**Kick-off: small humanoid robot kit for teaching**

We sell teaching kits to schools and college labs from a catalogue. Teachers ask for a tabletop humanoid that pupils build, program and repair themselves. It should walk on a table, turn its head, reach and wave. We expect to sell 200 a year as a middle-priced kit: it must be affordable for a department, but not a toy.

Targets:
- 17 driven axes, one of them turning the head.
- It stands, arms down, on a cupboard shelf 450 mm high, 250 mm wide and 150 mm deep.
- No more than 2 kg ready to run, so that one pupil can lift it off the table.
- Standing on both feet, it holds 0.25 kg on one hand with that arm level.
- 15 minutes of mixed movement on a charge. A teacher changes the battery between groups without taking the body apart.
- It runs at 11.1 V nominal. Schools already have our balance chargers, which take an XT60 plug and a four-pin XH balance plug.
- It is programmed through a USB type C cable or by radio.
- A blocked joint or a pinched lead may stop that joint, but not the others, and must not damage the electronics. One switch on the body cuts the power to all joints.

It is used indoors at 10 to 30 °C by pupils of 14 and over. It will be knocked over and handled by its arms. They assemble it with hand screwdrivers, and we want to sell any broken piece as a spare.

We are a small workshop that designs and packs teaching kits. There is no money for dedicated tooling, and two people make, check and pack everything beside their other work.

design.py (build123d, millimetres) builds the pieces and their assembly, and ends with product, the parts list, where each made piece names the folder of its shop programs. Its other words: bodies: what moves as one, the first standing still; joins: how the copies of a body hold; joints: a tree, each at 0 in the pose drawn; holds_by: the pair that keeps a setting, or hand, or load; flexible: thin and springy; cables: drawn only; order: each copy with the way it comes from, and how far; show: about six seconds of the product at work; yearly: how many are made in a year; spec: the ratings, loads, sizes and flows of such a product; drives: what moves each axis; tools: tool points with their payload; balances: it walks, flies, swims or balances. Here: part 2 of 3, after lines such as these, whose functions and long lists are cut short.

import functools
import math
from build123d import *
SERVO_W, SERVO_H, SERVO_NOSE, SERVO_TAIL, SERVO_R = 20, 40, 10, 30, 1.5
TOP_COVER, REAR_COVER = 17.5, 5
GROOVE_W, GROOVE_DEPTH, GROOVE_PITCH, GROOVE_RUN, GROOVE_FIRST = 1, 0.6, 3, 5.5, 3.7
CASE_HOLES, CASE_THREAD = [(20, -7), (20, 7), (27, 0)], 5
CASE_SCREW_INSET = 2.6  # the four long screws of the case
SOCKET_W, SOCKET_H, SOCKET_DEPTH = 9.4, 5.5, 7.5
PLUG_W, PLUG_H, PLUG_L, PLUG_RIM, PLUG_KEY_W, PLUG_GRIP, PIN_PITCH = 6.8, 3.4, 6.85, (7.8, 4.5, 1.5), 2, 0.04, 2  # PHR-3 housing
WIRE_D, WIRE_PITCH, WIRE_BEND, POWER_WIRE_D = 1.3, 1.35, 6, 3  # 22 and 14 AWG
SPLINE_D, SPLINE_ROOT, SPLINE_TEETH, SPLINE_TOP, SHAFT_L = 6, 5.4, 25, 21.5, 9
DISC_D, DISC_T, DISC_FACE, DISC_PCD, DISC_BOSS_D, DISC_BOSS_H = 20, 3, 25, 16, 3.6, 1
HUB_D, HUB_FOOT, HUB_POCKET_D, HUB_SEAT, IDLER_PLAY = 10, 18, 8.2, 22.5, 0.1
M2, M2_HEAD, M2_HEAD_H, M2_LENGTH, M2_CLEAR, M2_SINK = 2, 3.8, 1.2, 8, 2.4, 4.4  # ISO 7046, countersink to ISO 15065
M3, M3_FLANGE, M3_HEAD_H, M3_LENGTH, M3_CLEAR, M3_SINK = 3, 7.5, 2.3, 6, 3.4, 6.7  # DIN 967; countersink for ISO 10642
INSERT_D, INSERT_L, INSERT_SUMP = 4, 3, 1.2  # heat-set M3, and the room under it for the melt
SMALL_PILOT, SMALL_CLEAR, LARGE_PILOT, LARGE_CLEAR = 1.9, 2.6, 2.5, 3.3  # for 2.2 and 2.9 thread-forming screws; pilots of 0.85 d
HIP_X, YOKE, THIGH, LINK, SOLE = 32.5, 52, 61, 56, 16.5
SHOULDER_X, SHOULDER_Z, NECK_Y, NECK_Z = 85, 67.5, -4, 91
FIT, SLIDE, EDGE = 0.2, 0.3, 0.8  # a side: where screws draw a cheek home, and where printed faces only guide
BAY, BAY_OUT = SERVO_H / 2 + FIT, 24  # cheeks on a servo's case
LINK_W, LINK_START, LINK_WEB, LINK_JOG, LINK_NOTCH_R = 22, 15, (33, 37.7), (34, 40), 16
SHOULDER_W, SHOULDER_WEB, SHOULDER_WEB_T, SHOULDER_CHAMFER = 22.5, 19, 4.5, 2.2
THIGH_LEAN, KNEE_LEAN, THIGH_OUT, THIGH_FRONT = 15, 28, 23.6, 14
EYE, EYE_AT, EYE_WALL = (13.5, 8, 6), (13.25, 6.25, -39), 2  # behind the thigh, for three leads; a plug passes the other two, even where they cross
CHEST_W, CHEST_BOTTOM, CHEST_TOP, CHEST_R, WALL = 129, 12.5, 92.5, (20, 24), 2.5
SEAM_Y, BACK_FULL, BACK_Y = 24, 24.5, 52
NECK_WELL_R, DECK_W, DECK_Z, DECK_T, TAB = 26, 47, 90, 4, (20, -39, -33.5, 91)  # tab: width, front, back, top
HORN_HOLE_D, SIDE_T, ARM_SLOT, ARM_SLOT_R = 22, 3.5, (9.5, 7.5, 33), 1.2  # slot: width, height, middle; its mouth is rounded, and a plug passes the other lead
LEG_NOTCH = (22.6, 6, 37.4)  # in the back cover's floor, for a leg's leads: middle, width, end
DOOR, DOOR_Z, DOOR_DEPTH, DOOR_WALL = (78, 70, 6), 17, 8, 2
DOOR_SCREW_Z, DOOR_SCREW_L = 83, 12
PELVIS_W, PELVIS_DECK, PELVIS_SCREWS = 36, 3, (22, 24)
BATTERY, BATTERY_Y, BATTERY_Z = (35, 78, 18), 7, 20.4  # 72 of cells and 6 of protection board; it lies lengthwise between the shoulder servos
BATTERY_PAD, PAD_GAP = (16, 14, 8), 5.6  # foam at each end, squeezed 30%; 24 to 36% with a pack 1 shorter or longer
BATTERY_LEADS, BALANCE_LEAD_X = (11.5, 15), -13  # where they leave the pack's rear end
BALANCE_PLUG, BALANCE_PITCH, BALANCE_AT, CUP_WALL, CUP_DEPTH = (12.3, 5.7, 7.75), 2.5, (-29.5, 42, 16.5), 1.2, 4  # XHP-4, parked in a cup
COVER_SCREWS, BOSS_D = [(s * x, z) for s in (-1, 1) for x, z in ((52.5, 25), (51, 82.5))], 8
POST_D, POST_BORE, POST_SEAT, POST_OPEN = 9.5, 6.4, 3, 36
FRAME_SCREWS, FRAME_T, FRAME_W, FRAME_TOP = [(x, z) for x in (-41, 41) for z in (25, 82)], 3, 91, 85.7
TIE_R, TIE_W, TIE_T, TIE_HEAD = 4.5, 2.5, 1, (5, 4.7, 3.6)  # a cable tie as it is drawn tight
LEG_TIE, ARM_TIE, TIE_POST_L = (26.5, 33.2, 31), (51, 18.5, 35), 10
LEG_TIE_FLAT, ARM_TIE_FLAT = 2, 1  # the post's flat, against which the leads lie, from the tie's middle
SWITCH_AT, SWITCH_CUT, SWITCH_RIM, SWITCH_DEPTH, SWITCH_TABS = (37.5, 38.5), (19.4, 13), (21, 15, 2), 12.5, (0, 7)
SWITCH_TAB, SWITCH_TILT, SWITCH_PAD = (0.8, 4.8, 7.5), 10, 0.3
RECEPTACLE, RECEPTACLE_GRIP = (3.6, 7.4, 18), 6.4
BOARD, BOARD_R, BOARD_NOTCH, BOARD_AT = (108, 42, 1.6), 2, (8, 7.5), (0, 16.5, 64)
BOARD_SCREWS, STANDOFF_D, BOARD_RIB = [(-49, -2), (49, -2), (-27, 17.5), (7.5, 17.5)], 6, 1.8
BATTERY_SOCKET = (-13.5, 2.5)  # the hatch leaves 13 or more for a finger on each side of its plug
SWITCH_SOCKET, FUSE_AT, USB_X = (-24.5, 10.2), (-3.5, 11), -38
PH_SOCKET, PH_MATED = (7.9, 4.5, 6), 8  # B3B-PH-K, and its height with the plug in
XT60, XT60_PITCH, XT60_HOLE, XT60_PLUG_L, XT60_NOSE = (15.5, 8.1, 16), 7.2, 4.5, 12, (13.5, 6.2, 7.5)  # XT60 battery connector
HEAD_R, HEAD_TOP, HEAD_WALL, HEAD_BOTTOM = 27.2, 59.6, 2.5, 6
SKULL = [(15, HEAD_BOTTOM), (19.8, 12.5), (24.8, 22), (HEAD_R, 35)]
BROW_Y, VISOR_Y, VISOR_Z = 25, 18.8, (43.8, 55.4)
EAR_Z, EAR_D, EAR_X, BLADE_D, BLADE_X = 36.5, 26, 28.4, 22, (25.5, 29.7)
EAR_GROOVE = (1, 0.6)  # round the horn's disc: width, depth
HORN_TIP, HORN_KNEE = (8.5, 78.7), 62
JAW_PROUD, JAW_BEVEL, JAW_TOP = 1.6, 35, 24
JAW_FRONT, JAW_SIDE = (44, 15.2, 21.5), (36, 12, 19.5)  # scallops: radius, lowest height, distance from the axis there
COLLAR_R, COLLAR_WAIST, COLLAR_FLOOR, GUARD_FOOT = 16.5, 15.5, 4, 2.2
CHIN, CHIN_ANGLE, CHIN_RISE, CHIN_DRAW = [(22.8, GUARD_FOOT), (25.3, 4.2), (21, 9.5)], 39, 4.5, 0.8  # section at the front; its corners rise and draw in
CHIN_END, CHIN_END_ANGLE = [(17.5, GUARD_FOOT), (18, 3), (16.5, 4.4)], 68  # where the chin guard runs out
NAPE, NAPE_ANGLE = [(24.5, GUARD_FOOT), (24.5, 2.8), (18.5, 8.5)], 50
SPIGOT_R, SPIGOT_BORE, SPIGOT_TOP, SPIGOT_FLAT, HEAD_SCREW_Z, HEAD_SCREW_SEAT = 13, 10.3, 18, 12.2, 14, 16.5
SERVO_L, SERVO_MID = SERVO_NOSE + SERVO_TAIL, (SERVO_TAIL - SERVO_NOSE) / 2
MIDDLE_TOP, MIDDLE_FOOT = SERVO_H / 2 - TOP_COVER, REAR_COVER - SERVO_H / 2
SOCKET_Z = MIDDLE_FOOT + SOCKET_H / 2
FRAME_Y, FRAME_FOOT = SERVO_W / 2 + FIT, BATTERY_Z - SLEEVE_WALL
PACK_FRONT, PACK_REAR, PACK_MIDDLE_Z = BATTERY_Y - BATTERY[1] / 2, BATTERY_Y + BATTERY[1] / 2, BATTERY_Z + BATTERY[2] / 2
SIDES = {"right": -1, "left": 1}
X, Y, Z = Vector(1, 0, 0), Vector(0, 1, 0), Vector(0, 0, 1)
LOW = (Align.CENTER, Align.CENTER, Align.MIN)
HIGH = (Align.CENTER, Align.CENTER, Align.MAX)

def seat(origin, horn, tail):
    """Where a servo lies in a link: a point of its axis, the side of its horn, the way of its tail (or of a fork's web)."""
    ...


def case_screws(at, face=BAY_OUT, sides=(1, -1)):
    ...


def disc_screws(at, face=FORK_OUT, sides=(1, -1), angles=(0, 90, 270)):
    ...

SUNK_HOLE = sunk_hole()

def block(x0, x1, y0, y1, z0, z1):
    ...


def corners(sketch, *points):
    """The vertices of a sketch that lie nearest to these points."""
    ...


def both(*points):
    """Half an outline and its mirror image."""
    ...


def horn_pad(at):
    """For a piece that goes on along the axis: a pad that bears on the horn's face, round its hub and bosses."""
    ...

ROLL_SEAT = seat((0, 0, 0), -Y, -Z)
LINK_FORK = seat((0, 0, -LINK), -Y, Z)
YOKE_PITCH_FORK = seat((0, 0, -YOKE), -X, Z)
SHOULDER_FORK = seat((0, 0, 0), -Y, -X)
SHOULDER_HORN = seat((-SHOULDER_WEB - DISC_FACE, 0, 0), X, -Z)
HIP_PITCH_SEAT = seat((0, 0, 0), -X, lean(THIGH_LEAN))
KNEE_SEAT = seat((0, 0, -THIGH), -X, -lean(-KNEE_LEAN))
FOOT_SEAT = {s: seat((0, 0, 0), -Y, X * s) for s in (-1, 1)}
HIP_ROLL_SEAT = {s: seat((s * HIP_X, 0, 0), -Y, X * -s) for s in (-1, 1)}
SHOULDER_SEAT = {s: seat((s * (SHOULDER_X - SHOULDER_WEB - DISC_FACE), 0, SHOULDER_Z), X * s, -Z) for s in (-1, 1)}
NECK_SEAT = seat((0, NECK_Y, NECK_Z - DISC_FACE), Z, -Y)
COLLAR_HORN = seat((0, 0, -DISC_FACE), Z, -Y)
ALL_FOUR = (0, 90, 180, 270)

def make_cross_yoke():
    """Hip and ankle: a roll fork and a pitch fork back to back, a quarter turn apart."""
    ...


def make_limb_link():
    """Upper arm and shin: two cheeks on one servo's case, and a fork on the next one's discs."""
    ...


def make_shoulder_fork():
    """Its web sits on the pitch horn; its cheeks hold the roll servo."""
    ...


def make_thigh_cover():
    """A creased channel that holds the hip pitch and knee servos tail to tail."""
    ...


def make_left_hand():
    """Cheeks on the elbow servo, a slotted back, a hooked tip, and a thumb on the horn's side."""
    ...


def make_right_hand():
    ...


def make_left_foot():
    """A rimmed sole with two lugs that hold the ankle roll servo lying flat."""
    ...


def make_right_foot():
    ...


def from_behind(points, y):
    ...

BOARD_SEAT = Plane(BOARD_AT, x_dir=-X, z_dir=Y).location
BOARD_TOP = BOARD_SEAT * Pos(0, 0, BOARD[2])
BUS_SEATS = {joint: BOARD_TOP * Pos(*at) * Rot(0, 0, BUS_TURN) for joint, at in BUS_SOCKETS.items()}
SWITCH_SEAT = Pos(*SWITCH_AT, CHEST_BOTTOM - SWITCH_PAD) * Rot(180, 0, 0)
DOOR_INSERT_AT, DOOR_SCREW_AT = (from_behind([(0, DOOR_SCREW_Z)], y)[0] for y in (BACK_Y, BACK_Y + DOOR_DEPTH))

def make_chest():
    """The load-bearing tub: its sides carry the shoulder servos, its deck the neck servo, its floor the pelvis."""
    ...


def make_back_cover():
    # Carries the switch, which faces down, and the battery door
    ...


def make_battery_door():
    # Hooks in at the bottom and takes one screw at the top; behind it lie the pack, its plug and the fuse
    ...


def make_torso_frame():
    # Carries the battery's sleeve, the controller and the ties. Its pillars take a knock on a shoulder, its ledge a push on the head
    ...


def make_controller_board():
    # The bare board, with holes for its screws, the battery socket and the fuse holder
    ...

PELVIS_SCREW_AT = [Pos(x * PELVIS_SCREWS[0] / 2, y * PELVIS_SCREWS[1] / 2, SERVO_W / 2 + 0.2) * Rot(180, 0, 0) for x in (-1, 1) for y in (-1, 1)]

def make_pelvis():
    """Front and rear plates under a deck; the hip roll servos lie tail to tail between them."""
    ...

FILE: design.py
def skull(proud=0, top=HEAD_TOP):
    """The helmet's body of revolution, grown by so much."""
    points = [(r + proud, z) for r, z in SKULL]
    with BuildPart() as body:
        with BuildSketch(Plane.XZ):
            with BuildLine():
                Spline(*points, tangents=[(0.62, 0.78), (0, 1)])
                Polyline(points[-1], (points[-1][0], top), (0, top), (0, HEAD_BOTTOM), points[0])
            make_face()
        revolve(axis=Axis.Z)
    return Rot(0, 0, 90) * body.part


HEAD_SCREW_AT = [Rot(0, 0, a) * Pos(0, HEAD_SCREW_SEAT, HEAD_SCREW_Z) * Rot(-90, 0, 0) for a in (-45, 45)]


def make_helmet():
    """Visor, brow, jaw band, ear discs and swept horns; hollow under a vaulted crown."""
    with BuildPart() as jaw:
        add(skull(JAW_PROUD))
        with Locations((0, 0, JAW_TOP)):
            Cylinder(2 * HEAD_R, HEAD_TOP, align=LOW, mode=Mode.SUBTRACT)
        flare = 10 * math.tan(math.radians(JAW_BEVEL))
        for turn, (radius, low, out) in zip(ALL_FOUR, [JAW_FRONT, JAW_SIDE] * 2):
            with Locations(Rot(0, 0, turn) * Pos(0, -out, low + radius) * Rot(90, 0, 0)):
                Cone(radius - flare, radius + flare, 20, rotation=(0, 0, 90), mode=Mode.SUBTRACT)
    with BuildPart() as ear:
        with BuildSketch(Plane.YZ.offset(EAR_X)):
            with Locations((0, EAR_Z)):
                Circle(EAR_D / 2)
        extrude(amount=-8)
        fillet(ear.edges().sort_by(Axis.X)[-1], EDGE)
        with BuildSketch(Plane.YZ.offset(EAR_X)):
            with Locations((0, EAR_Z)):
                Circle(BLADE_D / 2 + EAR_GROOVE[0])
        extrude(amount=-EAR_GROOVE[1], mode=Mode.SUBTRACT)
        with BuildPart():  # horn
            with BuildSketch(Plane.YZ.offset(BLADE_X[0])) as outline:
                r = BLADE_D / 2
                front = (-r * math.cos(math.radians(20)), EAR_Z + r * math.sin(math.radians(20)))
                with BuildLine():
                    ThreePointArc(front, (0, EAR_Z - r), (r, EAR_Z))
                    Polyline((r, EAR_Z), (r - 2, HORN_KNEE), (HORN_TIP[0] + 1.2, HORN_TIP[1]), (HORN_TIP[0] - 1.2, HORN_TIP[1]), (0.5, HORN_KNEE + 1), (-3.5, HORN_KNEE - 2), front)
                make_face()
                fillet(outline.vertices().group_by(Axis.Y)[-1], 1)
            extrude(amount=BLADE_X[1] - BLADE_X[0])
            with BuildSketch(Plane.XZ):
                Polygon((BLADE_X[1], EAR_Z + r), (BLADE_X[1] + 1, EAR_Z + r), (BLADE_X[1] + 1, HORN_TIP[1] + 1), (BLADE_X[1] - 1.3, HORN_TIP[1] + 1), align=None)
            extrude(amount=BLADE_D, both=True, mode=Mode.SUBTRACT)
    with BuildPart() as helmet:
        add(skull())
        add(jaw.part)
        add(ear.part)
        add(mirror(ear.part, Plane.YZ, mode=Mode.PRIVATE))
        add(block(-HEAD_R, HEAD_R, -2 * HEAD_R, -VISOR_Y, *VISOR_Z), mode=Mode.SUBTRACT)
        add(block(-HEAD_R, HEAD_R, -2 * HEAD_R, -BROW_Y, VISOR_Z[0] + 1, HEAD_TOP), mode=Mode.SUBTRACT)
        with BuildSketch(Plane.XZ):  # hollow
            Polygon((0, SPIGOT_TOP + 0.5), (SKULL[2][0] - 2 * HEAD_WALL - 1, SPIGOT_TOP + 0.5), (HEAD_R - HEAD_WALL - 0.5, 30), (HEAD_R - HEAD_WALL - 0.5, 34), (0, HEAD_TOP - 1.5), align=None)
        revolve(axis=Axis.Z, mode=Mode.SUBTRACT)
        with BuildSketch():
            Circle(SPIGOT_R + SLIDE)
            with Locations((0, -SPIGOT_FLAT - SLIDE)):
                Rectangle(2 * SPIGOT_R, SPIGOT_R, align=(Align.CENTER, Align.MAX), mode=Mode.SUBTRACT)
        extrude(amount=SPIGOT_TOP + 1, mode=Mode.SUBTRACT)
        with Locations(*HEAD_SCREW_AT):
            Cylinder(SMALL_CLEAR / 2, 6, align=HIGH, mode=Mode.SUBTRACT)
            Cylinder(2.5, 12, align=LOW, mode=Mode.SUBTRACT)
    return helmet.part


def make_neck_collar():
    """Flared neck with the chin guard; its keyed spigot carries the helmet."""
    root = COLLAR_WAIST - 1

    def section(angle, points):
        with BuildSketch(Plane.XZ.rotated((0, 0, angle - 90))) as lip:
            Polygon((root, GUARD_FOOT), *points, (root, points[-1][1]), align=None)
        return lip.sketch.face()

    chin = [section(share * CHIN_ANGLE, [(r - CHIN_DRAW * share**2, z + (z > GUARD_FOOT) * CHIN_RISE * share**2) for r, z in CHIN]) for share in (-1, -0.5, 0, 0.5, 1)]
    ends = [section(s * CHIN_END_ANGLE, CHIN_END) for s in (-1, 1)]
    with BuildPart() as guards:
        loft(chin)
        loft([ends[0], chin[0]])
        loft([chin[-1], ends[1]])
        with BuildSketch(Plane.XZ.rotated((0, 0, 90 - NAPE_ANGLE))):
            Polygon((root, GUARD_FOOT), *NAPE, (root, NAPE[-1][1]), align=None)
        revolve(axis=Axis.Z, revolution_arc=2 * NAPE_ANGLE)
        add(skull(JAW_PROUD + 0.3), mode=Mode.SUBTRACT)
    with BuildPart() as collar:
        with BuildSketch(Plane.XZ):
            Polygon((0, 0), (COLLAR_R, 0), (COLLAR_R, 1), (COLLAR_WAIST, HEAD_BOTTOM), (SPIGOT_R, HEAD_BOTTOM),
                    (SPIGOT_R, SPIGOT_TOP - 0.6), (SPIGOT_R - 0.6, SPIGOT_TOP), (0, SPIGOT_TOP), align=None)
        revolve(axis=Axis.Z)
        add(block(-SPIGOT_R, SPIGOT_R, -2 * SPIGOT_R, -SPIGOT_FLAT, HEAD_BOTTOM, SPIGOT_TOP), mode=Mode.SUBTRACT)
        add(guards.part)
        with BuildSketch(Plane.XY.offset(COLLAR_FLOOR)):
            Circle(SPIGOT_BORE)
            with PolarLocations(SPIGOT_BORE, 2, 45, 180):
                Rectangle(8, 5, mode=Mode.SUBTRACT)
        extrude(amount=SPIGOT_TOP, mode=Mode.SUBTRACT)
        Cylinder(HUB_POCKET_D / 2, COLLAR_FLOOR, align=LOW, mode=Mode.SUBTRACT)
        with Locations(*disc_screws(COLLAR_HORN, DISC_FACE + COLLAR_FLOOR, (1,), ALL_FOUR)):
            add(SUNK_HOLE, mode=Mode.SUBTRACT)
        with Locations(*HEAD_SCREW_AT):
            Cylinder(SMALL_PILOT / 2, 12, align=HIGH, mode=Mode.SUBTRACT)
        add(horn_pad(COLLAR_HORN))
    return collar.part


# Bought pieces. Motor, gears, bearings, encoder and driver stay inside the servo's case
def servo_outline(z):
    with BuildSketch(Plane.XY.offset(z)) as outline:
        with Locations((SERVO_MID, 0)):
            RectangleRounded(SERVO_L, SERVO_W, SERVO_R)
    return outline.sketch


def spline_outline(z, play=0):
    with BuildSketch(Plane.XY.offset(z)) as outline:
        Polygon(*[((d + play) / 2 * math.cos(k * math.pi / SPLINE_TEETH), (d + play) / 2 * math.sin(k * math.pi / SPLINE_TEETH)) for k, d in enumerate([SPLINE_D, SPLINE_ROOT] * SPLINE_TEETH)], align=None)
    return outline.sketch


def make_servo_top_cover():
    with BuildPart() as cover:
        extrude(servo_outline(MIDDLE_TOP), amount=TOP_COVER)
        chamfer(cover.faces().sort_by(Axis.Z)[-1].edges(), 0.4)
        with Locations((0, 0, SERVO_H / 2)):
            Cylinder(HUB_D / 2 + 1.5, 0.6, align=LOW)
        with Locations((0, 0, HUB_FOOT - 0.5)):
            Cylinder(HUB_D / 2 + 0.5, 5, align=LOW, mode=Mode.SUBTRACT)
        with Locations((0, 0, SPLINE_TOP - SHAFT_L)):
            Cylinder(SPLINE_D / 2 + 0.03, SHAFT_L, align=LOW, mode=Mode.SUBTRACT)
        with Locations(*case_screws(Pos(), SERVO_H / 2, (1,))):
            Cylinder(M2 / 2, CASE_THREAD + 1, align=HIGH, mode=Mode.SUBTRACT)
    return cover.part


def make_servo_middle_case():
    with BuildPart() as case:
        extrude(servo_outline(MIDDLE_FOOT), amount=MIDDLE_TOP - MIDDLE_FOOT)
        with BuildSketch(*[Plane.XY.offset(MIDDLE_TOP - GROOVE_FIRST - k * GROOVE_PITCH) for k in range(4)]):  # cooling grooves
            with Locations((SERVO_MID, 0)):
                with GridLocations(SERVO_L, SERVO_W, 2, 2):
                    Rectangle(2 * GROOVE_RUN, 2 * GROOVE_RUN - 2)
                RectangleRounded(SERVO_L - 2 * GROOVE_DEPTH, SERVO_W - 2 * GROOVE_DEPTH, SERVO_R, mode=Mode.SUBTRACT)
        extrude(amount=GROOVE_W / 2, both=True, mode=Mode.SUBTRACT)
        with Locations(*[(0, s * (SERVO_W - SOCKET_DEPTH) / 2, SOCKET_Z) for s in (-1, 1)]):
            Box(SOCKET_W, SOCKET_DEPTH, SOCKET_H, mode=Mode.SUBTRACT)
        with Locations(*[(x, y, MIDDLE_FOOT) for x, y in CASE_HOLES]):
            Cylinder(M2_CLEAR / 2, 1, align=LOW, mode=Mode.SUBTRACT)
    return case.part


SOCKET_AT = {s: Plane((0, s * SERVO_W / 2, SOCKET_Z), x_dir=X * -s, z_dir=Y * s).location for s in (-1, 1)}


def plug_outline(grip=0, pins=3):
    """A PH plug with its key; z = 0 is the face where the wires enter."""
    fewer = (3 - pins) * PIN_PITCH
    with BuildPart() as plug:
        Box(PLUG_W - fewer - grip, PLUG_H, PLUG_L, align=HIGH)
        Box(PLUG_RIM[0] - fewer, *PLUG_RIM[1:], align=HIGH)
        with Locations((0, -PLUG_RIM[1] / 4, 0)):
            Box(PLUG_KEY_W, PLUG_RIM[1] / 2, PLUG_L, align=HIGH)
    return plug.part


def make_servo_rear_cover():
    """With the idler's boss and the two bus sockets."""
    plug = plug_outline(PLUG_GRIP)
    with BuildPart() as cover:
        extrude(servo_outline(-SERVO_H / 2), amount=REAR_COVER)
        chamfer(cover.faces().sort_by(Axis.Z)[0].edges(), 0.4)
        with Locations(*[(0, s * (SERVO_W - SOCKET_DEPTH) / 2, SOCKET_Z) for s in (-1, 1)]):
            Box(SOCKET_W, SOCKET_DEPTH, SOCKET_H)
        with Locations(*SOCKET_AT.values()):
            add(plug, mode=Mode.SUBTRACT)
        with Locations((0, 0, -SERVO_H / 2)):
            Cylinder(SPLINE_D / 2, HUB_SEAT - SERVO_H / 2, align=HIGH)
            Cylinder(HUB_D / 2, DISC_FACE - DISC_BOSS_H - DISC_T - SERVO_H / 2 - IDLER_PLAY, align=HIGH)
        with Locations((0, 0, -HUB_SEAT)):
            Cylinder(M3 / 2, M3_LENGTH + 1, align=LOW, mode=Mode.SUBTRACT)
        with Locations(*case_screws(Pos(), SERVO_H / 2, (-1,))):
            Cylinder(M2 / 2, REAR_COVER, align=HIGH, mode=Mode.SUBTRACT)
        with Locations((SERVO_MID, 0, -SERVO_H / 2)):
            with GridLocations(SERVO_L - 2 * CASE_SCREW_INSET, SERVO_W - 2 * CASE_SCREW_INSET, 2, 2):
                Cylinder(1.6, 0.8, align=LOW, mode=Mode.SUBTRACT)
    return cover.part


def make_servo_output():
    with BuildPart() as shaft:
        with Locations((0, 0, SPLINE_TOP - SHAFT_L)):
            Cylinder(SPLINE_D / 2, HUB_FOOT - SPLINE_TOP + SHAFT_L, align=LOW)
        extrude(spline_outline(HUB_FOOT), amount=SPLINE_TOP - HUB_FOOT)
        with Locations((0, 0, SPLINE_TOP)):
            Cylinder(M3 / 2, M3_LENGTH + 1, align=HIGH, mode=Mode.SUBTRACT)
    return shaft.part


def servo_disc():
    with BuildPart() as disc:
        with Locations((0, 0, DISC_FACE - DISC_BOSS_H)):
            Cylinder(DISC_D / 2, DISC_T, align=HIGH)
            chamfer(disc.edges(), 0.3)
            with PolarLocations(DISC_PCD / 2, 4):
                Cylinder(DISC_BOSS_D / 2, DISC_BOSS_H, align=LOW)
            Cylinder(HUB_D / 2, DISC_BOSS_H, align=LOW)
        with BuildSketch(Plane.XY.offset(DISC_FACE)):
            with PolarLocations(DISC_PCD / 2, 4):
                Circle(M2 / 2)
            with PolarLocations(DISC_PCD / 2 - 1, 4, 45):
                Circle(0.8)
        extrude(amount=-DISC_T - DISC_BOSS_H, mode=Mode.SUBTRACT)
    return disc.part


def make_servo_horn():
    with BuildPart() as horn:
        add(servo_disc())
        with Locations((0, 0, HUB_FOOT)):
            Cylinder(HUB_D / 2, HUB_SEAT - HUB_FOOT, align=LOW)
            Cylinder(M3_CLEAR / 2, DISC_FACE, align=LOW, mode=Mode.SUBTRACT)
        extrude(spline_outline(HUB_FOOT, 0.02), amount=SPLINE_TOP - HUB_FOOT, mode=Mode.SUBTRACT)
        with Locations((0, 0, HUB_SEAT)):
            Cylinder(HUB_POCKET_D / 2, DISC_FACE, align=LOW, mode=Mode.SUBTRACT)
    return horn.part


def make_idler_disc():
    with BuildPart() as idler:
        add(servo_disc())
        Cylinder(SPLINE_D / 2 + 0.04, DISC_FACE, align=LOW, mode=Mode.SUBTRACT)
        with Locations((0, 0, HUB_SEAT - IDLER_PLAY)):
            Cylinder(HUB_POCKET_D / 2, DISC_FACE, align=LOW, mode=Mode.SUBTRACT)
    return idler.part


def cross_recess(top, across, depth):
    with BuildPart() as recess:
        with BuildSketch(Plane.XZ, Plane.YZ):
            Polygon(*both((across / 6, top - depth), (across / 2, top)), align=None)
        extrude(amount=across / 9, both=True)
    return recess.part


def make_bracket_screw():
    """ISO 7046 M2x8; z = 0 is the top of its head."""
    with BuildPart() as screw:
        with BuildSketch(Plane.XZ):
            Polygon((0, 0), (0, -M2_LENGTH), (M2 / 2 - 0.2, -M2_LENGTH), (M2 / 2, 0.2 - M2_LENGTH), (M2 / 2, -M2_HEAD_H),
                    (M2_HEAD / 2, (M2_HEAD - M2_SINK) / 2), (M2_HEAD / 2, 0), align=None)
        revolve(axis=Axis.Z)
        add(cross_recess(0, 1.9, 1), mode=Mode.SUBTRACT)
    return screw.part


def pan_screw(d, length, head, height, tip=0.0, flange=0.0):
    with BuildPart() as screw:
        with BuildSketch(Plane.XZ) as half:
            Polygon((0, height), (0, -length), (0.2 if tip else d / 2 - 0.3, -length), (d / 2, (tip or 0.3) - length), (d / 2, 0), (head / 2, 0), (head / 2, height), align=None)
            fillet(corners(half, (head / 2, height)), height / 2)
        revolve(axis=Axis.Z)
        if flange:
            Cylinder(flange / 2, 0.7, align=LOW)
        add(cross_recess(height, d, height * 0.7), mode=Mode.SUBTRACT)
    return screw.part


def make_centre_screw():
    """DIN 967 M3x6."""
    return pan_screw(M3, M3_LENGTH, 5.6, M3_HEAD_H, flange=M3_FLANGE)


def make_board_screw():
    return pan_screw(2.2, 6.5, 4.2, 1.8, tip=1.76)


def make_head_screw():
    return pan_screw(2.2, 9.5, 4.2, 1.8, tip=1.76)


def make_shell_screw():
    return pan_screw(2.9, 9.5, 5.5, 2.4, tip=2.32)


def countersunk_m3(length):
    """ISO 10642."""
    with BuildPart() as screw:
        with BuildSketch(Plane.XZ):
            Polygon((0, 0), (0, -length), (M3 / 2 - 0.3, -length), (M3 / 2, 0.3 - length), (M3 / 2, (M3 - M3_SINK) / 2), (M3_SINK / 2, 0), align=None)
        revolve(axis=Axis.Z)
        with BuildSketch():
            RegularPolygon(1, 6, major_radius=False)
        extrude(amount=-1.3, mode=Mode.SUBTRACT)
    return screw.part


def make_pelvis_screw():
    return countersunk_m3(M3_LENGTH)


def make_door_screw():
    return countersunk_m3(DOOR_SCREW_L)


def make_threaded_insert():
    with BuildPart() as insert:
        Cylinder(INSERT_D / 2, INSERT_L, align=HIGH)
        Cylinder(M3 / 2, INSERT_L, align=HIGH, mode=Mode.SUBTRACT)
    return insert.part


def ph_plug(pins):
    with BuildPart() as plug:
        add(plug_outline(0, pins))
        with Locations((0, 0, -PLUG_L)):
            with GridLocations(PIN_PITCH, 0, pins, 1):
                Box(0.7, 0.7, 3, align=LOW, mode=Mode.SUBTRACT)
    return plug.part


def ph_socket(pins):
    plug = plug_outline(PLUG_GRIP, pins)
    with BuildPart() as socket:
        Box(PH_SOCKET[0] - (3 - pins) * PIN_PITCH, *PH_SOCKET[1:], align=LOW)
        with Locations((0, 0, PH_MATED)):
            add(plug, mode=Mode.SUBTRACT)
    return socket.part


def make_bus_plug():
    return ph_plug(3)


def make_bus_socket():
    return ph_socket(3)


def make_switch_plug():
    return ph_plug(2)


def make_switch_socket():
    return ph_socket(2)


def xt60_outline(width, height, z):
    """Two chamfered corners key the plug."""
    with BuildSketch(Plane.XY.offset(z)) as outline:
        Rectangle(width, height)
        chamfer(outline.vertices().group_by(Axis.X)[0], height / 3)
    return outline.sketch


def make_battery_socket():
    with BuildPart() as socket:
        extrude(xt60_outline(*XT60[:2], 0), amount=XT60[2])
        extrude(xt60_outline(XT60_NOSE[0] - PLUG_GRIP, XT60_NOSE[1] - PLUG_GRIP, XT60[2]), amount=-XT60_NOSE[2], mode=Mode.SUBTRACT)
    return socket.part


def make_battery_plug():
    with BuildPart() as plug:
        extrude(xt60_outline(*XT60[:2], 0), amount=XT60_PLUG_L)
        extrude(xt60_outline(*XT60_NOSE[:2], 0), amount=-XT60_NOSE[2])
    return plug.part


def make_balance_plug():
    with BuildPart() as plug:
        Box(*BALANCE_PLUG, align=LOW)
        chamfer(plug.faces().sort_by(Axis.Z)[0].edges(), 0.4)
        with GridLocations(BALANCE_PITCH, 0, 4, 1):
            Box(0.9, 0.9, 3, align=LOW, mode=Mode.SUBTRACT)
    return plug.part


def make_battery():
    with BuildPart() as pack:
        Box(*BATTERY, align=LOW)
        fillet(pack.edges().filter_by(Axis.Y), 2.5)
    return pack.part


def make_cable_tie():
    """Drawn tight about z, with its tail cut off; the head lies toward -x and -y."""
    out = TIE_R + TIE_T
    with BuildPart() as tie:
        with BuildSketch():
            Circle(out)
            Rectangle(out, out, align=(Align.MAX, Align.MAX))
            Circle(TIE_R, mode=Mode.SUBTRACT)
            Rectangle(TIE_R, TIE_R, align=(Align.MAX, Align.MAX), mode=Mode.SUBTRACT)
        extrude(amount=TIE_W / 2, both=True)
        with BuildSketch(Plane.XZ.offset(TIE_R)):
            with Locations((-TIE_R - TIE_T / 2, 0)):
                RectangleRounded(*TIE_HEAD[:2], 1)
        extrude(amount=TIE_HEAD[2])
    return tie.part


def make_battery_pad():
    with BuildPart() as pad:
        Box(*BATTERY_PAD, align=LOW)
    return pad.part


def make_tab_receptacle():
    """Insulated 4.8 x 0.8 flat receptacle; z = 0 is the tab's tip, and its wire leaves along +z."""
    with BuildPart() as sleeve:
        with Locations((0, 0, -RECEPTACLE_GRIP)):
            Box(*RECEPTACLE, align=LOW)
            fillet(sleeve.edges().filter_by(Axis.Z), 1)
        Box(SWITCH_TAB[0] - PLUG_GRIP, SWITCH_TAB[1], RECEPTACLE_GRIP, align=HIGH, mode=Mode.SUBTRACT)
    return sleeve.part


def make_switch_housing():
    """Rocker switch 21 x 15; its rim seats on z = 0."""
    end = SWITCH_CUT[0] / 2 - 0.3
    with BuildPart() as housing:
        Box(*SWITCH_RIM, align=LOW)
        fillet(housing.edges().filter_by(Axis.Z), 1)
        chamfer(housing.faces().sort_by(Axis.Z)[-1].edges(), 0.5)
        Box(SWITCH_CUT[0] - 0.4, SWITCH_CUT[1] - 0.3, SWITCH_DEPTH, align=HIGH)
        with BuildSketch(Plane.XZ):  # snap wedges
            Polygon((end, -1.4), (end + 0.8, -2.9), (end, -8), align=None)
            mirror(about=Plane.YZ)
        extrude(amount=2.9, both=True)
        with Locations((0, 0, -7.5)):
            Box(SWITCH_CUT[0] - 2.5, SWITCH_CUT[1] - 1.7, SWITCH_DEPTH, align=LOW, mode=Mode.SUBTRACT)
        with Locations((0, 0, SWITCH_RIM[2] / 2)):
            Cylinder(0.65, SWITCH_CUT[1] - 0.8, rotation=(90, 0, 0), mode=Mode.SUBTRACT)
        with Locations(*[(x, 0, -SWITCH_DEPTH) for x in SWITCH_TABS]):
            Box(*SWITCH_TAB, align=HIGH)
    return housing.part


def make_switch_rocker():
    """About its pivot, level."""
    r = SWITCH_CUT[0] / 2 - 1.4
    edge = 1.3 + r * math.tan(math.radians(SWITCH_TILT))
    with BuildPart() as rocker:
        with BuildSketch(Plane.XZ):
            Circle(r)
            Polygon((0, 1.3), (-r, edge), (-r, -2), (r, -2), (r, edge), align=None, mode=Mode.INTERSECT)
        extrude(amount=SWITCH_CUT[1] / 2 - 1, both=True)
        Cylinder(0.6, SWITCH_CUT[1] - 0.9, rotation=(90, 0, 0))
    return rocker.part


# Axes: name, link it stands on, link it moves, place and direction on the first, range from standing straight with the arms down.
# The servos have no stops: the ranges are the controller's limits
CHAIN = [("neck", "torso", "head", (0, NECK_Y, NECK_Z), (0, 0, 1), (-90, 90))]
for side, s in SIDES.items():
    CHAIN += [
        (f"{side} shoulder pitch", "torso", f"{side} shoulder", (s * SHOULDER_X, 0, SHOULDER_Z), (-1, 0, 0), (-150, 150)),
        (f"{side} shoulder roll", f"{side} shoulder", f"{side} upper arm", (0, 0, 0), (0, -s, 0), (-10, 150)),
        (f"{side} elbow", f"{side} upper arm", f"{side} forearm", (0, 0, -LINK), (0, s, 0), (-105, 105)),
        (f"{side} hip roll", "torso", f"{side} hip", (s * HIP_X, 0, 0), (0, -s, 0), (-10, 60)),
        (f"{side} hip pitch", f"{side} hip", f"{side} thigh", (0, 0, -YOKE), (-1, 0, 0), (-30, 90)),
        (f"{side} knee", f"{side} thigh", f"{side} shin", (0, 0, -THIGH), (1, 0, 0), (0, 100)),
        (f"{side} ankle pitch", f"{side} shin", f"{side} ankle", (0, 0, -LINK), (-1, 0, 0), (-60, 60)),
        (f"{side} ankle roll", f"{side} ankle", f"{side} foot", (0, 0, -YOKE), (0, s, 0), (-30, 35)),
    ]

TORSO_ROLL = 2.5
POSE = {
    "neck": 3,
    "right shoulder pitch": 22, "right shoulder roll": 33, "right elbow": 55,
    "left shoulder pitch": 109.5, "left shoulder roll": 18, "left elbow": 1.5,
    "right hip roll": 10, "right hip pitch": 10.5,
    "left hip roll": 7, "left hip pitch": 52.5, "left knee": 44.5,
}


def cos(degrees):
    return math.cos(math.radians(degrees))


def sin(degrees):
    return math.sin(math.radians(degrees))


for side, s in SIDES.items():
    POSE[f"{side} ankle roll"] = POSE[f"{side} hip roll"] - s * TORSO_ROLL
LEFT_LEG = 2 * YOKE + THIGH * cos(POSE["left hip pitch"]) + LINK * cos(POSE["left knee"] - POSE["left hip pitch"])

HIP_Z = SOLE + LEFT_LEG * cos(POSE["left ankle roll"]) + HIP_X * sin(TORSO_ROLL)
RIGHT_LEG = (HIP_Z + HIP_X * sin(TORSO_ROLL) - SOLE) / cos(POSE["right ankle roll"])
POSE["right knee"] = POSE["right hip pitch"] + math.degrees(math.acos((RIGHT_LEG - 2 * YOKE - THIGH * cos(POSE["right hip pitch"])) / LINK))
for side in SIDES:
    POSE[f"{side} ankle pitch"] = POSE[f"{side} knee"] - POSE[f"{side} hip pitch"]

AT = {"torso": Pos(0, 0, HIP_Z) * Rot(0, TORSO_ROLL, 0)}
for joint, on, moves, place, axis, _ in CHAIN:
    AT[moves] = AT[on] * Pos(*place) * Location((0, 0, 0), axis, POSE[joint])
AT["rocker"] = AT["torso"] * SWITCH_SEAT * Pos(0, 0, SWITCH_RIM[2] / 2) * Rot(0, SWITCH_TILT, 0)


def point(frame, *p):
    return (frame * Pos(*p)).position


def way(frame, direction):
    return point(frame, *direction) - frame.position


# Copies, and the order in which they go together
COPIES, BODIES, JOINS, SERVOS, PORTS = {}, {body: [] for body in AT}, [], {}, {}


def copy(piece, body, at=Pos()):
    COPIES.setdefault(piece, []).append((body, at))
    BODIES[body].append(f"{piece}-{len(COPIES[piece])}")
    return BODIES[body][-1]


def put(copies, frame=None, direction=Z, travel=40):
    return {"put": copies, "from": list(way(frame, direction)), "travel": travel} if frame else {"put": copies}


def group(name, steps, *move):
    """Built aside, then put in place."""
    return [{"group": name, "steps": steps}, put([f"@{name}"], *move)]


def screws(piece, body, places):
    """One step for each side from which the screws are driven."""
    steps = {}
    for at in places:
        side = tuple(round(v, 3) + 0 for v in way(at, Z))
        steps.setdefault(side, put([], AT[body] * at, Z, 15))["put"].append(copy(piece, body, at))
    return list(steps.values())


def bracket_screws(body, places):
    return screws("Bracket screw", body, places)


def plug_in(piece, socket, body, at):
    plug = copy(piece, body, at)
    JOINS.append([plug, socket, "press"])
    return put([plug], AT[body] * at, Z, 12)


def servo(joint, body, at, fork_body, fork, port, idler=True):
    """A servo with its discs, and its plug in the socket on this side: the case belongs to one link, the output to the other."""
    top, middle, rear = (copy(piece, body, at) for piece in ("Servo top cover", "Servo middle case", "Servo rear cover"))
    output = copy("Servo output", fork_body, fork)
    SERVOS[joint], PORTS[joint] = (body, AT[body] * at, top, output), at * SOCKET_AT[port]
    steps = [put([top, middle, rear, output]), put([copy("Servo horn", fork_body, fork)], AT[fork_body] * fork, Z, 10)]
    steps += screws("Centre screw", fork_body, [fork * Pos(0, 0, HUB_SEAT)])
    if idler:
        steps.append(put([copy("Idler disc", fork_body, fork * Rot(180, 0, 0))], AT[fork_body] * fork, -Z, 10))
        steps += screws("Centre screw", body, [at * Rot(180, 0, 0) * Pos(0, 0, HUB_SEAT)])
    return f"{joint} servo", steps + [plug_in("Bus plug", rear, body, PORTS[joint])]


def held(joint, body, at, fork_body, fork, face=BAY_OUT, enter=-X, **how):
    """A servo slid between two cheeks and screwed to both."""
    return group(*servo(joint, body, at, fork_body, fork, **how), AT[body] * at, enter, 45) + bracket_screws(body, case_screws(at, face))


SHIN_LINK = Pos(0, 0, -LINK) * Rot(180, 0, 0) * Rot(0, 0, -90)
ANKLE_YOKE = Pos(0, 0, -YOKE) * Rot(0, 180, 0) * Rot(0, 0, 180)
ANKLE_ROLL_FORK = seat((0, 0, -YOKE), -Y, Z)
ANKLE_PITCH_FORK = KNEE_FORK = seat((0, 0, 0), -X, -Z)
SHIN_SEAT = seat((0, 0, -LINK), -X, Z)
FORK_TURN = {s: Rot(0, 90 - 90 * s, 0) for s in (-1, 1)}


def leg(side, s):
    hip, thigh, shin, ankle, foot = (f"{side} {link}" for link in ("hip", "thigh", "shin", "ankle", "foot"))
    steps = [put([copy(f"{side.title()} foot", foot)])]
    steps += held(f"{side} ankle roll", foot, FOOT_SEAT[s], ankle, ANKLE_ROLL_FORK, enter=Y * s, port=s)
    steps += [put([copy("Cross yoke", ankle, ANKLE_YOKE)], AT[ankle]), *bracket_screws(ankle, disc_screws(ANKLE_ROLL_FORK))]
    steps += group(shin, [put([copy("Limb link", shin, SHIN_LINK)]), *held(f"{side} ankle pitch", shin, SHIN_SEAT, ankle, ANKLE_PITCH_FORK, port=-1)], AT[ankle])
    steps += bracket_screws(ankle, disc_screws(ANKLE_PITCH_FORK))
    steps += group(thigh, [
        put([copy("Thigh cover", thigh)]),
        *held(f"{side} hip pitch", thigh, HIP_PITCH_SEAT, hip, YOKE_PITCH_FORK, THIGH_OUT, port=1),
        *held(f"{side} knee", thigh, KNEE_SEAT, shin, KNEE_FORK, THIGH_OUT, port=-1)], AT[shin])
    steps += bracket_screws(shin, disc_screws(KNEE_FORK))
    steps += [put([copy("Cross yoke", hip)], AT[hip]), *bracket_screws(hip, disc_screws(YOKE_PITCH_FORK))]
    return group(f"{side} leg", steps, AT[hip], -Z, 30) + bracket_screws(hip, disc_screws(ROLL_SEAT))


def arm(side, s):
    shoulder, upper, fore = (f"{side} {link}" for link in ("shoulder", "upper arm", "forearm"))
    fork = FORK_TURN[s] * SHOULDER_FORK
    steps = [put([copy("Limb link", upper)]), *held(f"{side} shoulder roll", upper, ROLL_SEAT, shoulder, fork, port=-s)]
    steps += group(fore, [put([copy(f"{side.title()} hand", fore)]), *held(f"{side} elbow", fore, ROLL_SEAT, upper, LINK_FORK, port=s)], AT[upper], -Z)
    steps += bracket_screws(upper, disc_screws(LINK_FORK))
    return [
        put([copy("Shoulder fork", shoulder, FORK_TURN[s])], AT[shoulder], X * s, 20),
        *bracket_screws(shoulder, disc_screws(FORK_TURN[s] * SHOULDER_HORN, DISC_FACE + SHOULDER_WEB_T, (1,), ALL_FOUR)),
        *group(f"{side} arm", steps, AT[shoulder], X * s),
        *bracket_screws(shoulder, disc_screws(fork))]


def in_chest(joint, at, fork_body, fork, wall, **how):
    """A servo goes in from behind, then its horn passes through the wall."""
    name, steps = servo(joint, "torso", at, fork_body, fork, idler=False, **how)
    path = [list(way(AT["torso"] * at, Z * -8)), list(way(AT["torso"], Y * 80))]
    return [{"group": name, "steps": steps}, {"put": [f"@{name}"], "path": path}, *bracket_screws("torso", case_screws(at, SERVO_H / 2 + wall, (1,)))]


TAB_TIPS = [SWITCH_SEAT * Pos(x, 0, -SWITCH_DEPTH - SWITCH_TAB[2]) * Rot(180, 0, 0) for x in SWITCH_TABS]
TIES = [at for s in (-1, 1) for at in (Pos(s * LEG_TIE[0], *LEG_TIE[1:]) * Rot(90 - 90 * s, 0, 90 - 90 * s) * Rot(0, 0, 115),
                                       Pos(s * ARM_TIE[0], *ARM_TIE[1:]) * Rot(90, 0, 90 - 90 * s) * Rot(0, 0, -45))]


def padded(piece, y, turn):
    """A piece with the foam pad that is stuck to it, and is pressed by one end of the pack."""
    at = Pos(0, y, PACK_MIDDLE_Z) * Rot(turn, 0, 0)
    carrier, pad = copy(piece, "torso"), copy("Battery pad", "torso", at)
    JOINS.append([pad, carrier, "glue"])
    return [put([carrier]), put([pad], AT["torso"] * at, Z, BATTERY[1] + PAD_GAP)]


def controller():
    """The board with its sockets is screwed to the frame; then the servos' leads are plugged in and tied down."""
    board = copy("Controller board", "torso", BOARD_SEAT)
    places = [*[("Bus socket", at) for at in BUS_SEATS.values()], ("Switch socket", BOARD_TOP * Pos(*SWITCH_SOCKET)), ("Battery socket", BOARD_TOP * Pos(*BATTERY_SOCKET))]
    sockets = [copy(piece, "torso", at) for piece, at in places]
    JOINS.extend([socket, board, "solder"] for socket in sockets)
    steps = group("controller", [put([board]), put(sockets, AT["torso"], Y, 15)], AT["torso"], Y)
    steps += screws("Board screw", "torso", [BOARD_TOP * Pos(*at) for at in BOARD_SCREWS])
    steps += [plug_in("Bus plug", socket, "torso", at * Pos(0, 0, PH_MATED)) for socket, at in zip(sockets, BUS_SEATS.values())]
    ties = [copy("Cable tie", "torso", at) for at in TIES]
    JOINS.extend([tie, "Torso frame-1", "tie"] for tie in ties)
    return steps + [{"put": [tie], "in_place": "tied"} for tie in ties]


def back():
    """The cover goes on with no lead to it; the switch's plug, the pack and its plugs then go in through the hatch."""
    cover, insert = copy("Back cover", "torso"), copy("Threaded insert", "torso", DOOR_INSERT_AT)
    switch = [copy("Switch housing", "torso", SWITCH_SEAT), copy("Switch rocker", "rocker")]
    balance = copy("Balance plug", "torso", Pos(*BALANCE_AT))
    JOINS.extend([[insert, cover, "press"], [switch[0], cover, "snap"], [balance, cover, "rests"]])
    steps = [put([cover]), put([insert], AT["torso"], Y, 15), put(switch, AT["torso"], -Z, 30), *[plug_in("Tab receptacle", switch[0], "torso", at) for at in TAB_TIPS]]
    return [
        *group("back", steps, AT["torso"], Y),
        *screws("Shell screw", "torso", from_behind(COVER_SCREWS, SEAM_Y + POST_SEAT)),
        plug_in("Switch plug", "Switch socket-1", "torso", BOARD_TOP * Pos(*SWITCH_SOCKET, PH_MATED)),
        put([copy("Battery", "torso", Pos(0, BATTERY_Y, BATTERY_Z))], AT["torso"], Y, BATTERY[1] + 10),
        plug_in("Battery plug", "Battery socket-1", "torso", BOARD_TOP * Pos(*BATTERY_SOCKET, XT60[2])),
        {"put": [balance], "path": [list(way(AT["torso"], Z * (CUP_DEPTH + 3))), list(way(AT["torso"], Y * 30))]},
        {"group": "door", "steps": padded("Battery door", PACK_REAR + PAD_GAP, 90)},
        put(["@door"], AT["torso"], Y) | {"turn": {"at": list(point(AT["torso"], 0, BACK_Y, DOOR_Z)), "axis": list(way(AT["torso"], -X)), "angle": 35}},
        *screws("Door screw", "torso", [DOOR_SCREW_AT])]


ORDER = [put([copy("Chest", "torso")])]
INSERTS = [copy("Threaded insert", "torso", at * Pos(0, 0, -PELVIS_DECK)) for at in PELVIS_SCREW_AT]
JOINS += [[insert, "Chest-1", "press"] for insert in INSERTS]  # knurled, and melted in with a hot tip
ORDER.append(put(INSERTS, AT["torso"], -Z, 15))
for side, s in SIDES.items():
    ORDER += in_chest(f"{side} shoulder pitch", SHOULDER_SEAT[s], f"{side} shoulder", FORK_TURN[s] * SHOULDER_HORN, SIDE_T, port=s)
ORDER += in_chest("neck", NECK_SEAT, "head", COLLAR_HORN, DECK_T, port=-1)
ORDER += [put([copy("Pelvis", "torso")], AT["torso"], -Z, 20), *screws("Pelvis screw", "torso", PELVIS_SCREW_AT)]
for side, s in SIDES.items():
    ORDER += held(f"{side} hip roll", "torso", HIP_ROLL_SEAT[s], f"{side} hip", ROLL_SEAT, enter=-X, port=s)
ORDER += group("frame", padded("Torso frame", PACK_FRONT - PAD_GAP, -90), AT["torso"], Y, 70)
ORDER += screws("Shell screw", "torso", from_behind(FRAME_SCREWS, FRAME_Y + FRAME_T))
for side, s in SIDES.items():
    ORDER += leg(side, s)
for side, s in SIDES.items():
    ORDER += arm(side, s)
ORDER += controller() + back()
ORDER += [put([copy("Neck collar", "head")], AT["head"], Z, 20), *bracket_screws("head", disc_screws(COLLAR_HORN, DISC_FACE + COLLAR_FLOOR, (1,), ALL_FOUR))]
ORDER += [put([copy("Helmet", "head")], AT["head"], Z, 30), *screws("Head screw", "head", HEAD_SCREW_AT)]


# Leads
def turned(v, axis, degrees):
    return v.rotate(Axis((0, 0, 0), axis), degrees)


def laid(corner_points, radius):
    """Stations (body, point, heading, side, run) along straight runs joined by arcs; side is carried along without twist."""
    points = [p for _, p in corner_points]
    runs = [b - a for a, b in zip(points, points[1:])]
    bends = [0, *[a.get_angle(b) for a, b in zip(runs, runs[1:])], 0]
    cuts = [radius * math.tan(math.radians(bend / 2)) for bend in bends]
    fits = [min(1, (run.length - 0.1) / max(a + b, 0.01)) for run, a, b in zip(runs, cuts, cuts[1:])]
    heading = runs[0].normalized()
    side = Plane((0, 0, 0), z_dir=heading).x_dir
    stations = [(corner_points[0][0], points[0], heading, side, 0)]
    for k in range(1, len(runs)):
        share, normal = min(fits[k - 1], fits[k]), runs[k - 1].cross(runs[k]).normalized()
        start = points[k] - heading * cuts[k] * share
        spoke = heading.cross(normal) * radius * share
        for part in (0, 0.5, 1) if bends[k] > 100 else (0, 1):
            angle = bends[k] * part
            stations.append((corner_points[k][0], start - spoke + turned(spoke, normal, angle), turned(heading, normal, angle), turned(side, normal, angle), k - (part == 0)))
        heading, side = stations[-1][2:4]
    return stations + [(corner_points[-1][0], points[-1], heading, side, len(runs) - 1)]


def wire(stations, d, finish):
    through = []
    for k, (body, p, heading, *_) in enumerate(stations):
        if k == len(stations) - 1 and (p - Vector(through[-1][1])).length < 1:
            through.pop()
        if not through or (p - Vector(through[-1][1])).length >= 1:
            through.append([body, list(p), list(heading)])
    return {"d": d, "finish": finish, "through": through}


def bus_lead(start, corner_points, end, flat={}, count=3):
    """Bonded wires from plug to plug. flat: for a run that passes a narrow gap, the gap's normal."""
    stations = laid([(start[0], start[1].position), *corner_points, (end[0], end[1].position)], WIRE_BEND)
    along = [0]
    for a, b in zip(stations, stations[1:]):
        along.append(along[-1] + (b[1] - a[1]).length)
    rows = {0: way(start[1], X), 1: way(start[1], X), len(stations) - 2: way(end[1], X), len(stations) - 1: way(end[1], X)}
    rows |= {k: st[2].cross(flat[st[4]]) for k, st in enumerate(stations) if st[4] in flat}
    twists, last = [], 0
    for k in sorted(rows):
        heading, side = stations[k][2:4]
        angle = math.degrees(math.atan2(heading.cross(side).dot(rows[k]), side.dot(rows[k])))
        last += (angle - last + 90) % 180 - 90
        twists.append((along[k], last))

    def twist(s):
        (s0, t0), (s1, t1) = next(pair for pair in zip(twists, twists[1:]) if s <= pair[1][0] + 1e-6)
        return t0 + (t1 - t0) * (s - s0) / max(s1 - s0, 1e-6)

    across = [turned(side, heading, twist(s)) for (_, _, heading, side, _), s in zip(stations, along)]
    offsets = [(k - (count - 1) / 2) * WIRE_PITCH for k in range(count)]
    return [wire([(body, p + row * offset, heading) for (body, p, heading, *_), row in zip(stations, across)], WIRE_D, "black rubber") for offset in offsets]


def by(joint, x, y, z=SOCKET_Z):
    """A corner of a lead, in a servo's coordinates."""
    body, frame = SERVOS[joint][:2]
    return body, point(frame, x, y, z)


def on(body, *p):
    return body, point(AT[body], *p)


def from_board(joint, y, corner_points, flat={}):
    """A servo's lead: it leaves the board toward the back and turns at y."""
    x, _, z = BUS_SEATS[joint].position
    body = SERVOS[joint][0]
    return bus_lead(("torso", AT["torso"] * BUS_SEATS[joint] * Pos(0, 0, PH_MATED)), [on("torso", x, y, z), *corner_points], (body, AT[body] * PORTS[joint]), flat)


LEAD_LAYER = 1.4  # leads lie one on another in their tie
LEG_LAYERS = {"hip roll": 34, "hip pitch": 36.5, "knee": 38, "ankle pitch": 39.5, "ankle roll": 41}  # from the front: where each turns behind the board
BOARD_SIDE, BEHIND_BOARD = BOARD[0] / 2 + 3.5, 15  # where leads pass round the board's edge, and between it and the frame


def down_leg(side, branch, corner_points, flat={}):
    """From the board through the tie and the notch; it leaves close to the roll axis, so that only the pitch takes slack."""
    s, layer = SIDES[side], list(LEG_LAYERS).index(branch)
    x, y, behind = s * (LEG_TIE[0] + LEG_TIE_FLAT - 2.1), LEG_TIE[1] + (layer - 2) * LEAD_LAYER, way(AT["torso"], Y)
    inside = [on("torso", x, y + 0.2 * layer, LEG_TIE[2] + 5.5), on("torso", x, y, LEG_TIE[2] - 3.5), on("torso", s * LEG_NOTCH[0], y, FRAME_FOOT - 1), on("torso", s * LEG_NOTCH[0], y, 4)]
    return from_board(f"{side} {branch}", LEG_LAYERS[branch], [*inside, *corner_points], {2: behind, 4: behind, **{run + 5: normal for run, normal in flat.items()}})


def leg_leads(side, s):
    roll, pitch, knee, ankle_pitch, ankle_roll = (f"{side} {joint}" for joint in ("hip roll", "hip pitch", "knee", "ankle pitch", "ankle roll"))
    hip, thigh, shin, ankle = (f"{side} {link}" for link in ("hip", "thigh", "shin", "ankle"))
    gap, lifted = -LINK + (SERVO_TAIL + LINK_WEB[0]) / 2, POSE[pitch] > 30
    arch = [(-14, 4, -35.5), (-14, -8, -35.5), (7, -19, -35), (20, -18, -38)] if lifted else [(-20, 9, -35.5), (-20, -10, -35.5), (3, -16, -35)]
    behind = [by(ankle_pitch, -15, 17)] if POSE[ankle_pitch] > 20 else []
    # The bows behind the hip are the slack for 90 degrees of pitch
    if lifted:
        bows = [[(-3, 35, -34), (-1, 32, -60), (4, 13, -75)], [(-4, 37, -34), (1, 35, -63), (9, 15, -80)], [(-5, 39, -34), (3, 38, -66), (14, 17, -85)]]
    else:
        bows = [[(8, 38, -24), (3, 48, -54), (5, 32, -78)], [(7, 40, -24), (5, 51, -55), (10, 34, -80)], [(6, 42, -24), (7, 54, -56), (15, 36, -82)]]

    def eye(place):
        return [on(thigh, EYE_AT[0] + place * (EYE[0] / 3 - 0.2), EYE_AT[1], EYE_AT[2] + rise) for rise in (EYE[2] + 2, -EYE[2])]

    return [
        # Round the inner edge of the hip yoke's cheek, to the socket under the servo
        *down_leg(side, "hip roll", [on("torso", s * 15, 30.4, -8), on("torso", s * 15, 28, -15), on("torso", s * 16, 13, -15.5), by(roll, 0, s * 15.5)]),
        # Flat under the pelvis, down through the hip yoke's web, and over the top of the hip pitch servo
        *down_leg(side, "hip pitch", [on("torso", s * 10, 32.5, -3), on("torso", s * 9, 32, -11.6), on("torso", s * 9, 1, -11.6), on(hip, 0, 1.5, -14), on(hip, 0, 2.5, -35.5),
                                      *[on(hip, *p) for p in arch], by(pitch, 0, 16.5)], {2: way(AT["torso"], Z)}),
        # Through the thigh's eye, and under the knee servo to its front
        *down_leg(side, "knee", [*[on(hip, *p) for p in bows[0]], *eye(-1), by(knee, 4, 15, -2), by(knee, -13, 13, 8), by(knee, -13.5, -6, 14), by(knee, -13, -15, -2), by(knee, 0, -16.5)],
                  {4: way(AT[thigh], Y)}),
        # Through the eye, a bow behind the knee, between the shin's web and its servo, and down the front of the shin
        *down_leg(side, "ankle pitch", [*[on(hip, *p) for p in bows[1]], *eye(0), on(thigh, 13, 20, -50), on(shin, 3 * s - 4, 21, gap), on(shin, 15 * s, -16, gap), on(shin, 5 + 12 * s, -16, -42), by(ankle_pitch, 0, -16.5)],
                  {4: way(AT[thigh], Y), 7: way(AT[shin], Z)}),
        # Through the eye, down the back of the shin, a loop under its servo, through the ankle yoke's web, and a loop over the foot's servo
        *down_leg(side, "ankle roll", [*[on(hip, *p) for p in bows[2]], *eye(1), on(thigh, 18, 20, -50), on(shin, 14, 21, gap), by(ankle_pitch, 3, 17), *behind, on(ankle, 8, 18, -16.5), on(ankle, -19, 15, -16.5),
                                       on(ankle, -19, 0, -16.5), on(ankle, 0, 0, -16.5), on(ankle, 0, 0, -36), on(ankle, s * 16, -1, -36), on(ankle, s * 16, 13, -36), by(ankle_roll, 0, s * 16)],
                  {4: way(AT[thigh], Y), 12 + len(behind): way(AT[ankle], X)}),
    ]


def down_arm(side, branch, layer, corner_points, flat):
    """From the board through the tie and the slot under the shoulder."""
    s = SIDES[side]
    x, y = s * (ARM_TIE[0] + ARM_TIE_FLAT + (layer + 0.5) * LEAD_LAYER), (layer - 0.5) * LEAD_LAYER
    inside = [on("torso", x, 32, ARM_TIE[2]), on("torso", x, 12, ARM_TIE[2]), on("torso", x, y, ARM_SLOT[2]), on("torso", s * (CHEST_W / 2 + 6 - layer * LEAD_LAYER), y, ARM_SLOT[2])]
    return from_board(f"{side} {branch}", 32, [*inside, *corner_points], {2: way(AT["torso"], X), 4: way(AT["torso"], Y), **{run + 5: normal for run, normal in flat.items()}})


def arm_leads(side, s):
    pitch, roll, elbow, upper = (f"{side} {name}" for name in ("shoulder pitch", "shoulder roll", "elbow", "upper arm"))
    gap = -(SERVO_TAIL + LINK_WEB[0]) / 2
    # All the slack for 150 degrees each way hangs outside, behind the arm and below the fork's sweep
    if POSE[pitch] > 60:
        loops = [[(72, 20, 37), (87, 20, 39), (89, 6, 31.5), (88, -20, 37), (76, -34, 46)], [(69, 23, 36), (91, 23, 38), (93, 6, 30), (96, -8, 34)]]
    else:
        loops = [[(72, 26, 42), (73, 40, 60), (85, 41, 58), (80, 26, 35)], [(69, 27, 42), (70, 43, 63), (90, 44, 66)]]
    loops = [[on("torso", s * x, y, z) for x, y, z in loop] for loop in loops]
    bent = [on(upper, s * 21, 2, -LINK - 3)] if POSE[elbow] > 30 else [on(upper, s * 22, -14, -LINK + 3), on(upper, s * 20, 2, -LINK - 8)]
    return [
        # Round the board's edge, and through a window of the torso frame
        *from_board(pitch, 35, [on("torso", s * BOARD_SIDE, 33, SHOULDER_Z - 3), on("torso", s * BOARD_SIDE, BEHIND_BOARD, SHOULDER_Z + 1), by(pitch, 0, s * BEHIND_BOARD)], {3: way(AT["torso"], Y)}),
        # Up between the servo and the fork's web
        *down_arm(side, "shoulder roll", 0, [*loops[0], on(upper, -s * 12, 20.5, -21), on(upper, -s * 13.5, 22, -2.5), by(roll, 0, -s * 14.8)], {len(loops[0]) + 1: way(AT[upper], X)}),
        # Behind the roll axis to the outside, one turn round the upper arm's web, then a loop over the elbow
        *down_arm(side, "elbow", 1, [*loops[1], on(upper, s * 19, 33, -8), on(upper, s * 16.5, 13, -12), on(upper, s * 15.5, 12, gap), on(upper, -s * 17, 13, gap), on(upper, -s * 18, -11, -LINK_WEB[1] - 2),
                                     on(upper, s * 17, -12, -LINK_WEB[1] - 2), *bent, by(elbow, 0, s * 17.5)], {len(loops[1]) + run: way(AT[upper], Z) for run in (3, 5)}),
    ]


def power_wires():
    """The pack's leads rise inside the door to their plug; the switch's two tabs go to a plug of their own."""
    wires, y = [], BACK_Y + DOOR_DEPTH - DOOR_WALL - POWER_WIRE_D + 0.5
    for x, pole, colour in zip(BATTERY_LEADS, (1, -1), ("red rubber", "black rubber")):
        end = point(BOARD_TOP, BATTERY_SOCKET[0] + pole * XT60_PITCH / 2, BATTERY_SOCKET[1], XT60[2] + XT60_PLUG_L)
        path = [(x, PACK_REAR, PACK_MIDDLE_Z), (x, y, PACK_MIDDLE_Z), (end.X + 8, y, (PACK_MIDDLE_Z + end.Z) / 2), (end.X, y, end.Z), end]
        wires.append(wire(laid([on("torso", *p) for p in path], 3.1 * POWER_WIRE_D), POWER_WIRE_D, colour))
    for pole, tip in zip((1, -1), TAB_TIPS):
        start = point(tip, 0, 0, RECEPTACLE[2] - RECEPTACLE_GRIP)
        end = point(BOARD_TOP, SWITCH_SOCKET[0] + pole * PIN_PITCH / 2, SWITCH_SOCKET[1], PH_MATED)
        path = [start, (start.X, start.Y + 1, start.Z + 14), (start.X + 3, end.Y + 5, end.Z - 3 * pole), (end.X, end.Y + 6 + pole, end.Z), end]
        wires.append(wire(laid([on("torso", *p) for p in path], WIRE_BEND), WIRE_D, "red rubber"))
    x, y, z = BALANCE_AT
    leaves, parked = AT["torso"] * Pos(BALANCE_LEAD_X, PACK_REAR, PACK_MIDDLE_Z) * Rot(0, 90, 0), AT["torso"] * Pos(x, y, z + BALANCE_PLUG[2])
    loop = [on("torso", BALANCE_LEAD_X, BACK_Y + 2, PACK_MIDDLE_Z), on("torso", x, BACK_Y + 2, z + 26), on("torso", x, y, z + 26)]
    return wires + bus_lead(("torso", leaves), loop, ("torso", parked), count=4)


NECK_PORT_Z = NECK_SEAT.position.Z + SOCKET_Z
NECK_LEAD = from_board("neck", 42, [on("torso", -20, 44, NECK_PORT_Z), on("torso", -BOARD_SIDE, 36, NECK_PORT_Z), on("torso", -BOARD_SIDE, BEHIND_BOARD, NECK_PORT_Z), on("torso", -15.5, BEHIND_BOARD, NECK_PORT_Z),
                                    by("neck", 0, -15.5)], {4: way(AT["torso"], Y)})
CABLES = [*power_wires(), *NECK_LEAD, *[w for side, s in SIDES.items() for w in leg_leads(side, s) + arm_leads(side, s)]]


def placed(name, piece):
    return [AT[body] * at * piece for body, at in COPIES[name]]


if __name__ == "__main__":
    assembly = Compound(children=[
        *placed("Chest", make_chest()),  # Chest
        *placed("Back cover", make_back_cover()),  # Back cover
        *placed("Battery door", make_battery_door()),  # Battery door
        *placed("Torso frame", make_torso_frame()),  # Torso frame
        *placed("Pelvis", make_pelvis()),  # Pelvis
        *placed("Helmet", make_helmet()),  # Helmet
        *placed("Neck collar", make_neck_collar()),  # Neck collar
        *placed("Shoulder fork", make_shoulder_fork()),  # Shoulder fork
        *placed("Limb link", make_limb_link()),  # Limb link
        *placed("Right hand", make_right_hand()),  # Right hand
        *placed("Left hand", make_left_hand()),  # Left hand
        *placed("Cross yoke", make_cross_yoke()),  # Cross yoke
        *placed("Thigh cover", make_thigh_cover()),  # Thigh cover
        *placed("Right foot", make_right_foot()),  # Right foot
        *placed("Left foot", make_left_foot()),  # Left foot
        *placed("Controller board", make_controller_board()),  # Controller board
        *placed("Servo top cover", make_servo_top_cover()),  # Servo top cover
        *placed("Servo middle case", make_servo_middle_case()),  # Servo middle case
        *placed("Servo rear cover", make_servo_rear_cover()),  # Servo rear cover
        *placed("Servo output", make_servo_output()),  # Servo output
        *placed("Servo horn", make_servo_horn()),  # Servo horn
        *placed("Idler disc", make_idler_disc()),  # Idler disc
        *placed("Centre screw", make_centre_screw()),  # Centre screw
        *placed("Bracket screw", make_bracket_screw()),  # Bracket screw
        *placed("Pelvis screw", make_pelvis_screw()),  # Pelvis screw
        *placed("Door screw", make_door_screw()),  # Door screw
        *placed("Threaded insert", make_threaded_insert()),  # Threaded insert
        *placed("Shell screw", make_shell_screw()),  # Shell screw
        *placed("Board screw", make_board_screw()),  # Board screw
        *placed("Head screw", make_head_screw()),  # Head screw
        *placed("Bus plug", make_bus_plug()),  # Bus plug
        *placed("Bus socket", make_bus_socket()),  # Bus socket
        *placed("Switch plug", make_switch_plug()),  # Switch plug
        *placed("Switch socket", make_switch_socket()),  # Switch socket
        *placed("Cable tie", make_cable_tie()),  # Cable tie
        *placed("Battery socket", make_battery_socket()),  # Battery socket
        *placed("Battery plug", make_battery_plug()),  # Battery plug
        *placed("Balance plug", make_balance_plug()),  # Balance plug
        *placed("Battery", make_battery()),  # Battery
        *placed("Battery pad", make_battery_pad()),  # Battery pad
        *placed("Tab receptacle", make_tab_receptacle()),  # Tab receptacle
        *placed("Switch housing", make_switch_housing()),  # Switch housing
        *placed("Switch rocker", make_switch_rocker()),  # Switch rocker
    ])


def tapped(d, pitch, places, depth):
    return [{"male": False, "d": d, "pitch": pitch, "from": list(at.position), "to": list(point(at, 0, 0, -depth))} for at in places]


STEP_LENGTH, STEP_HEIGHT = 40, 18


def feet(**places):
    """Leg angles that hold each sole level, with its ankle at x and y, and so high above the floor."""
    angles = {}
    for side, (x, y, lift) in places.items():
        s = SIDES[side]
        reach = Vector(x, y, SOLE + lift) - AT[f"{side} hip"].position
        roll = math.degrees(math.atan2(s * reach.X, -reach.Z))
        down = math.hypot(reach.X, reach.Z) - 2 * YOKE
        knee = math.degrees(math.acos((down**2 + y**2 - THIGH**2 - LINK**2) / (2 * THIGH * LINK)))
        pitch = math.degrees(math.atan2(-y, down) + math.atan2(LINK * sin(knee), THIGH + LINK * cos(knee)))
        angles |= {f"{side} hip roll": roll + s * TORSO_ROLL, f"{side} hip pitch": pitch, f"{side} knee": knee, f"{side} ankle pitch": knee - pitch, f"{side} ankle roll": roll}
    return angles


def move(seconds, legs, **others):
    angles = legs | {joint.replace("_", " "): angle for joint, angle in others.items()}
    return {"move": {joint: angle - POSE[joint] for joint, angle in angles.items()}, "seconds": seconds}


PRINTED = ["Chest", "Back cover", "Battery door", "Torso frame", "Pelvis", "Helmet", "Neck collar", "Shoulder fork", "Limb link", "Right hand", "Left hand", "Cross yoke", "Thigh cover", "Right foot", "Left foot"]
SERVO = "dual-shaft UART bus servo RA8-U25H-M, 12 V, 3 A peak, 2.45 N m, 273:1 metal gears, 12-bit magnetic encoder"
SWITCH = "snap-in main switch KCD1, on-off rocker, 10 A"
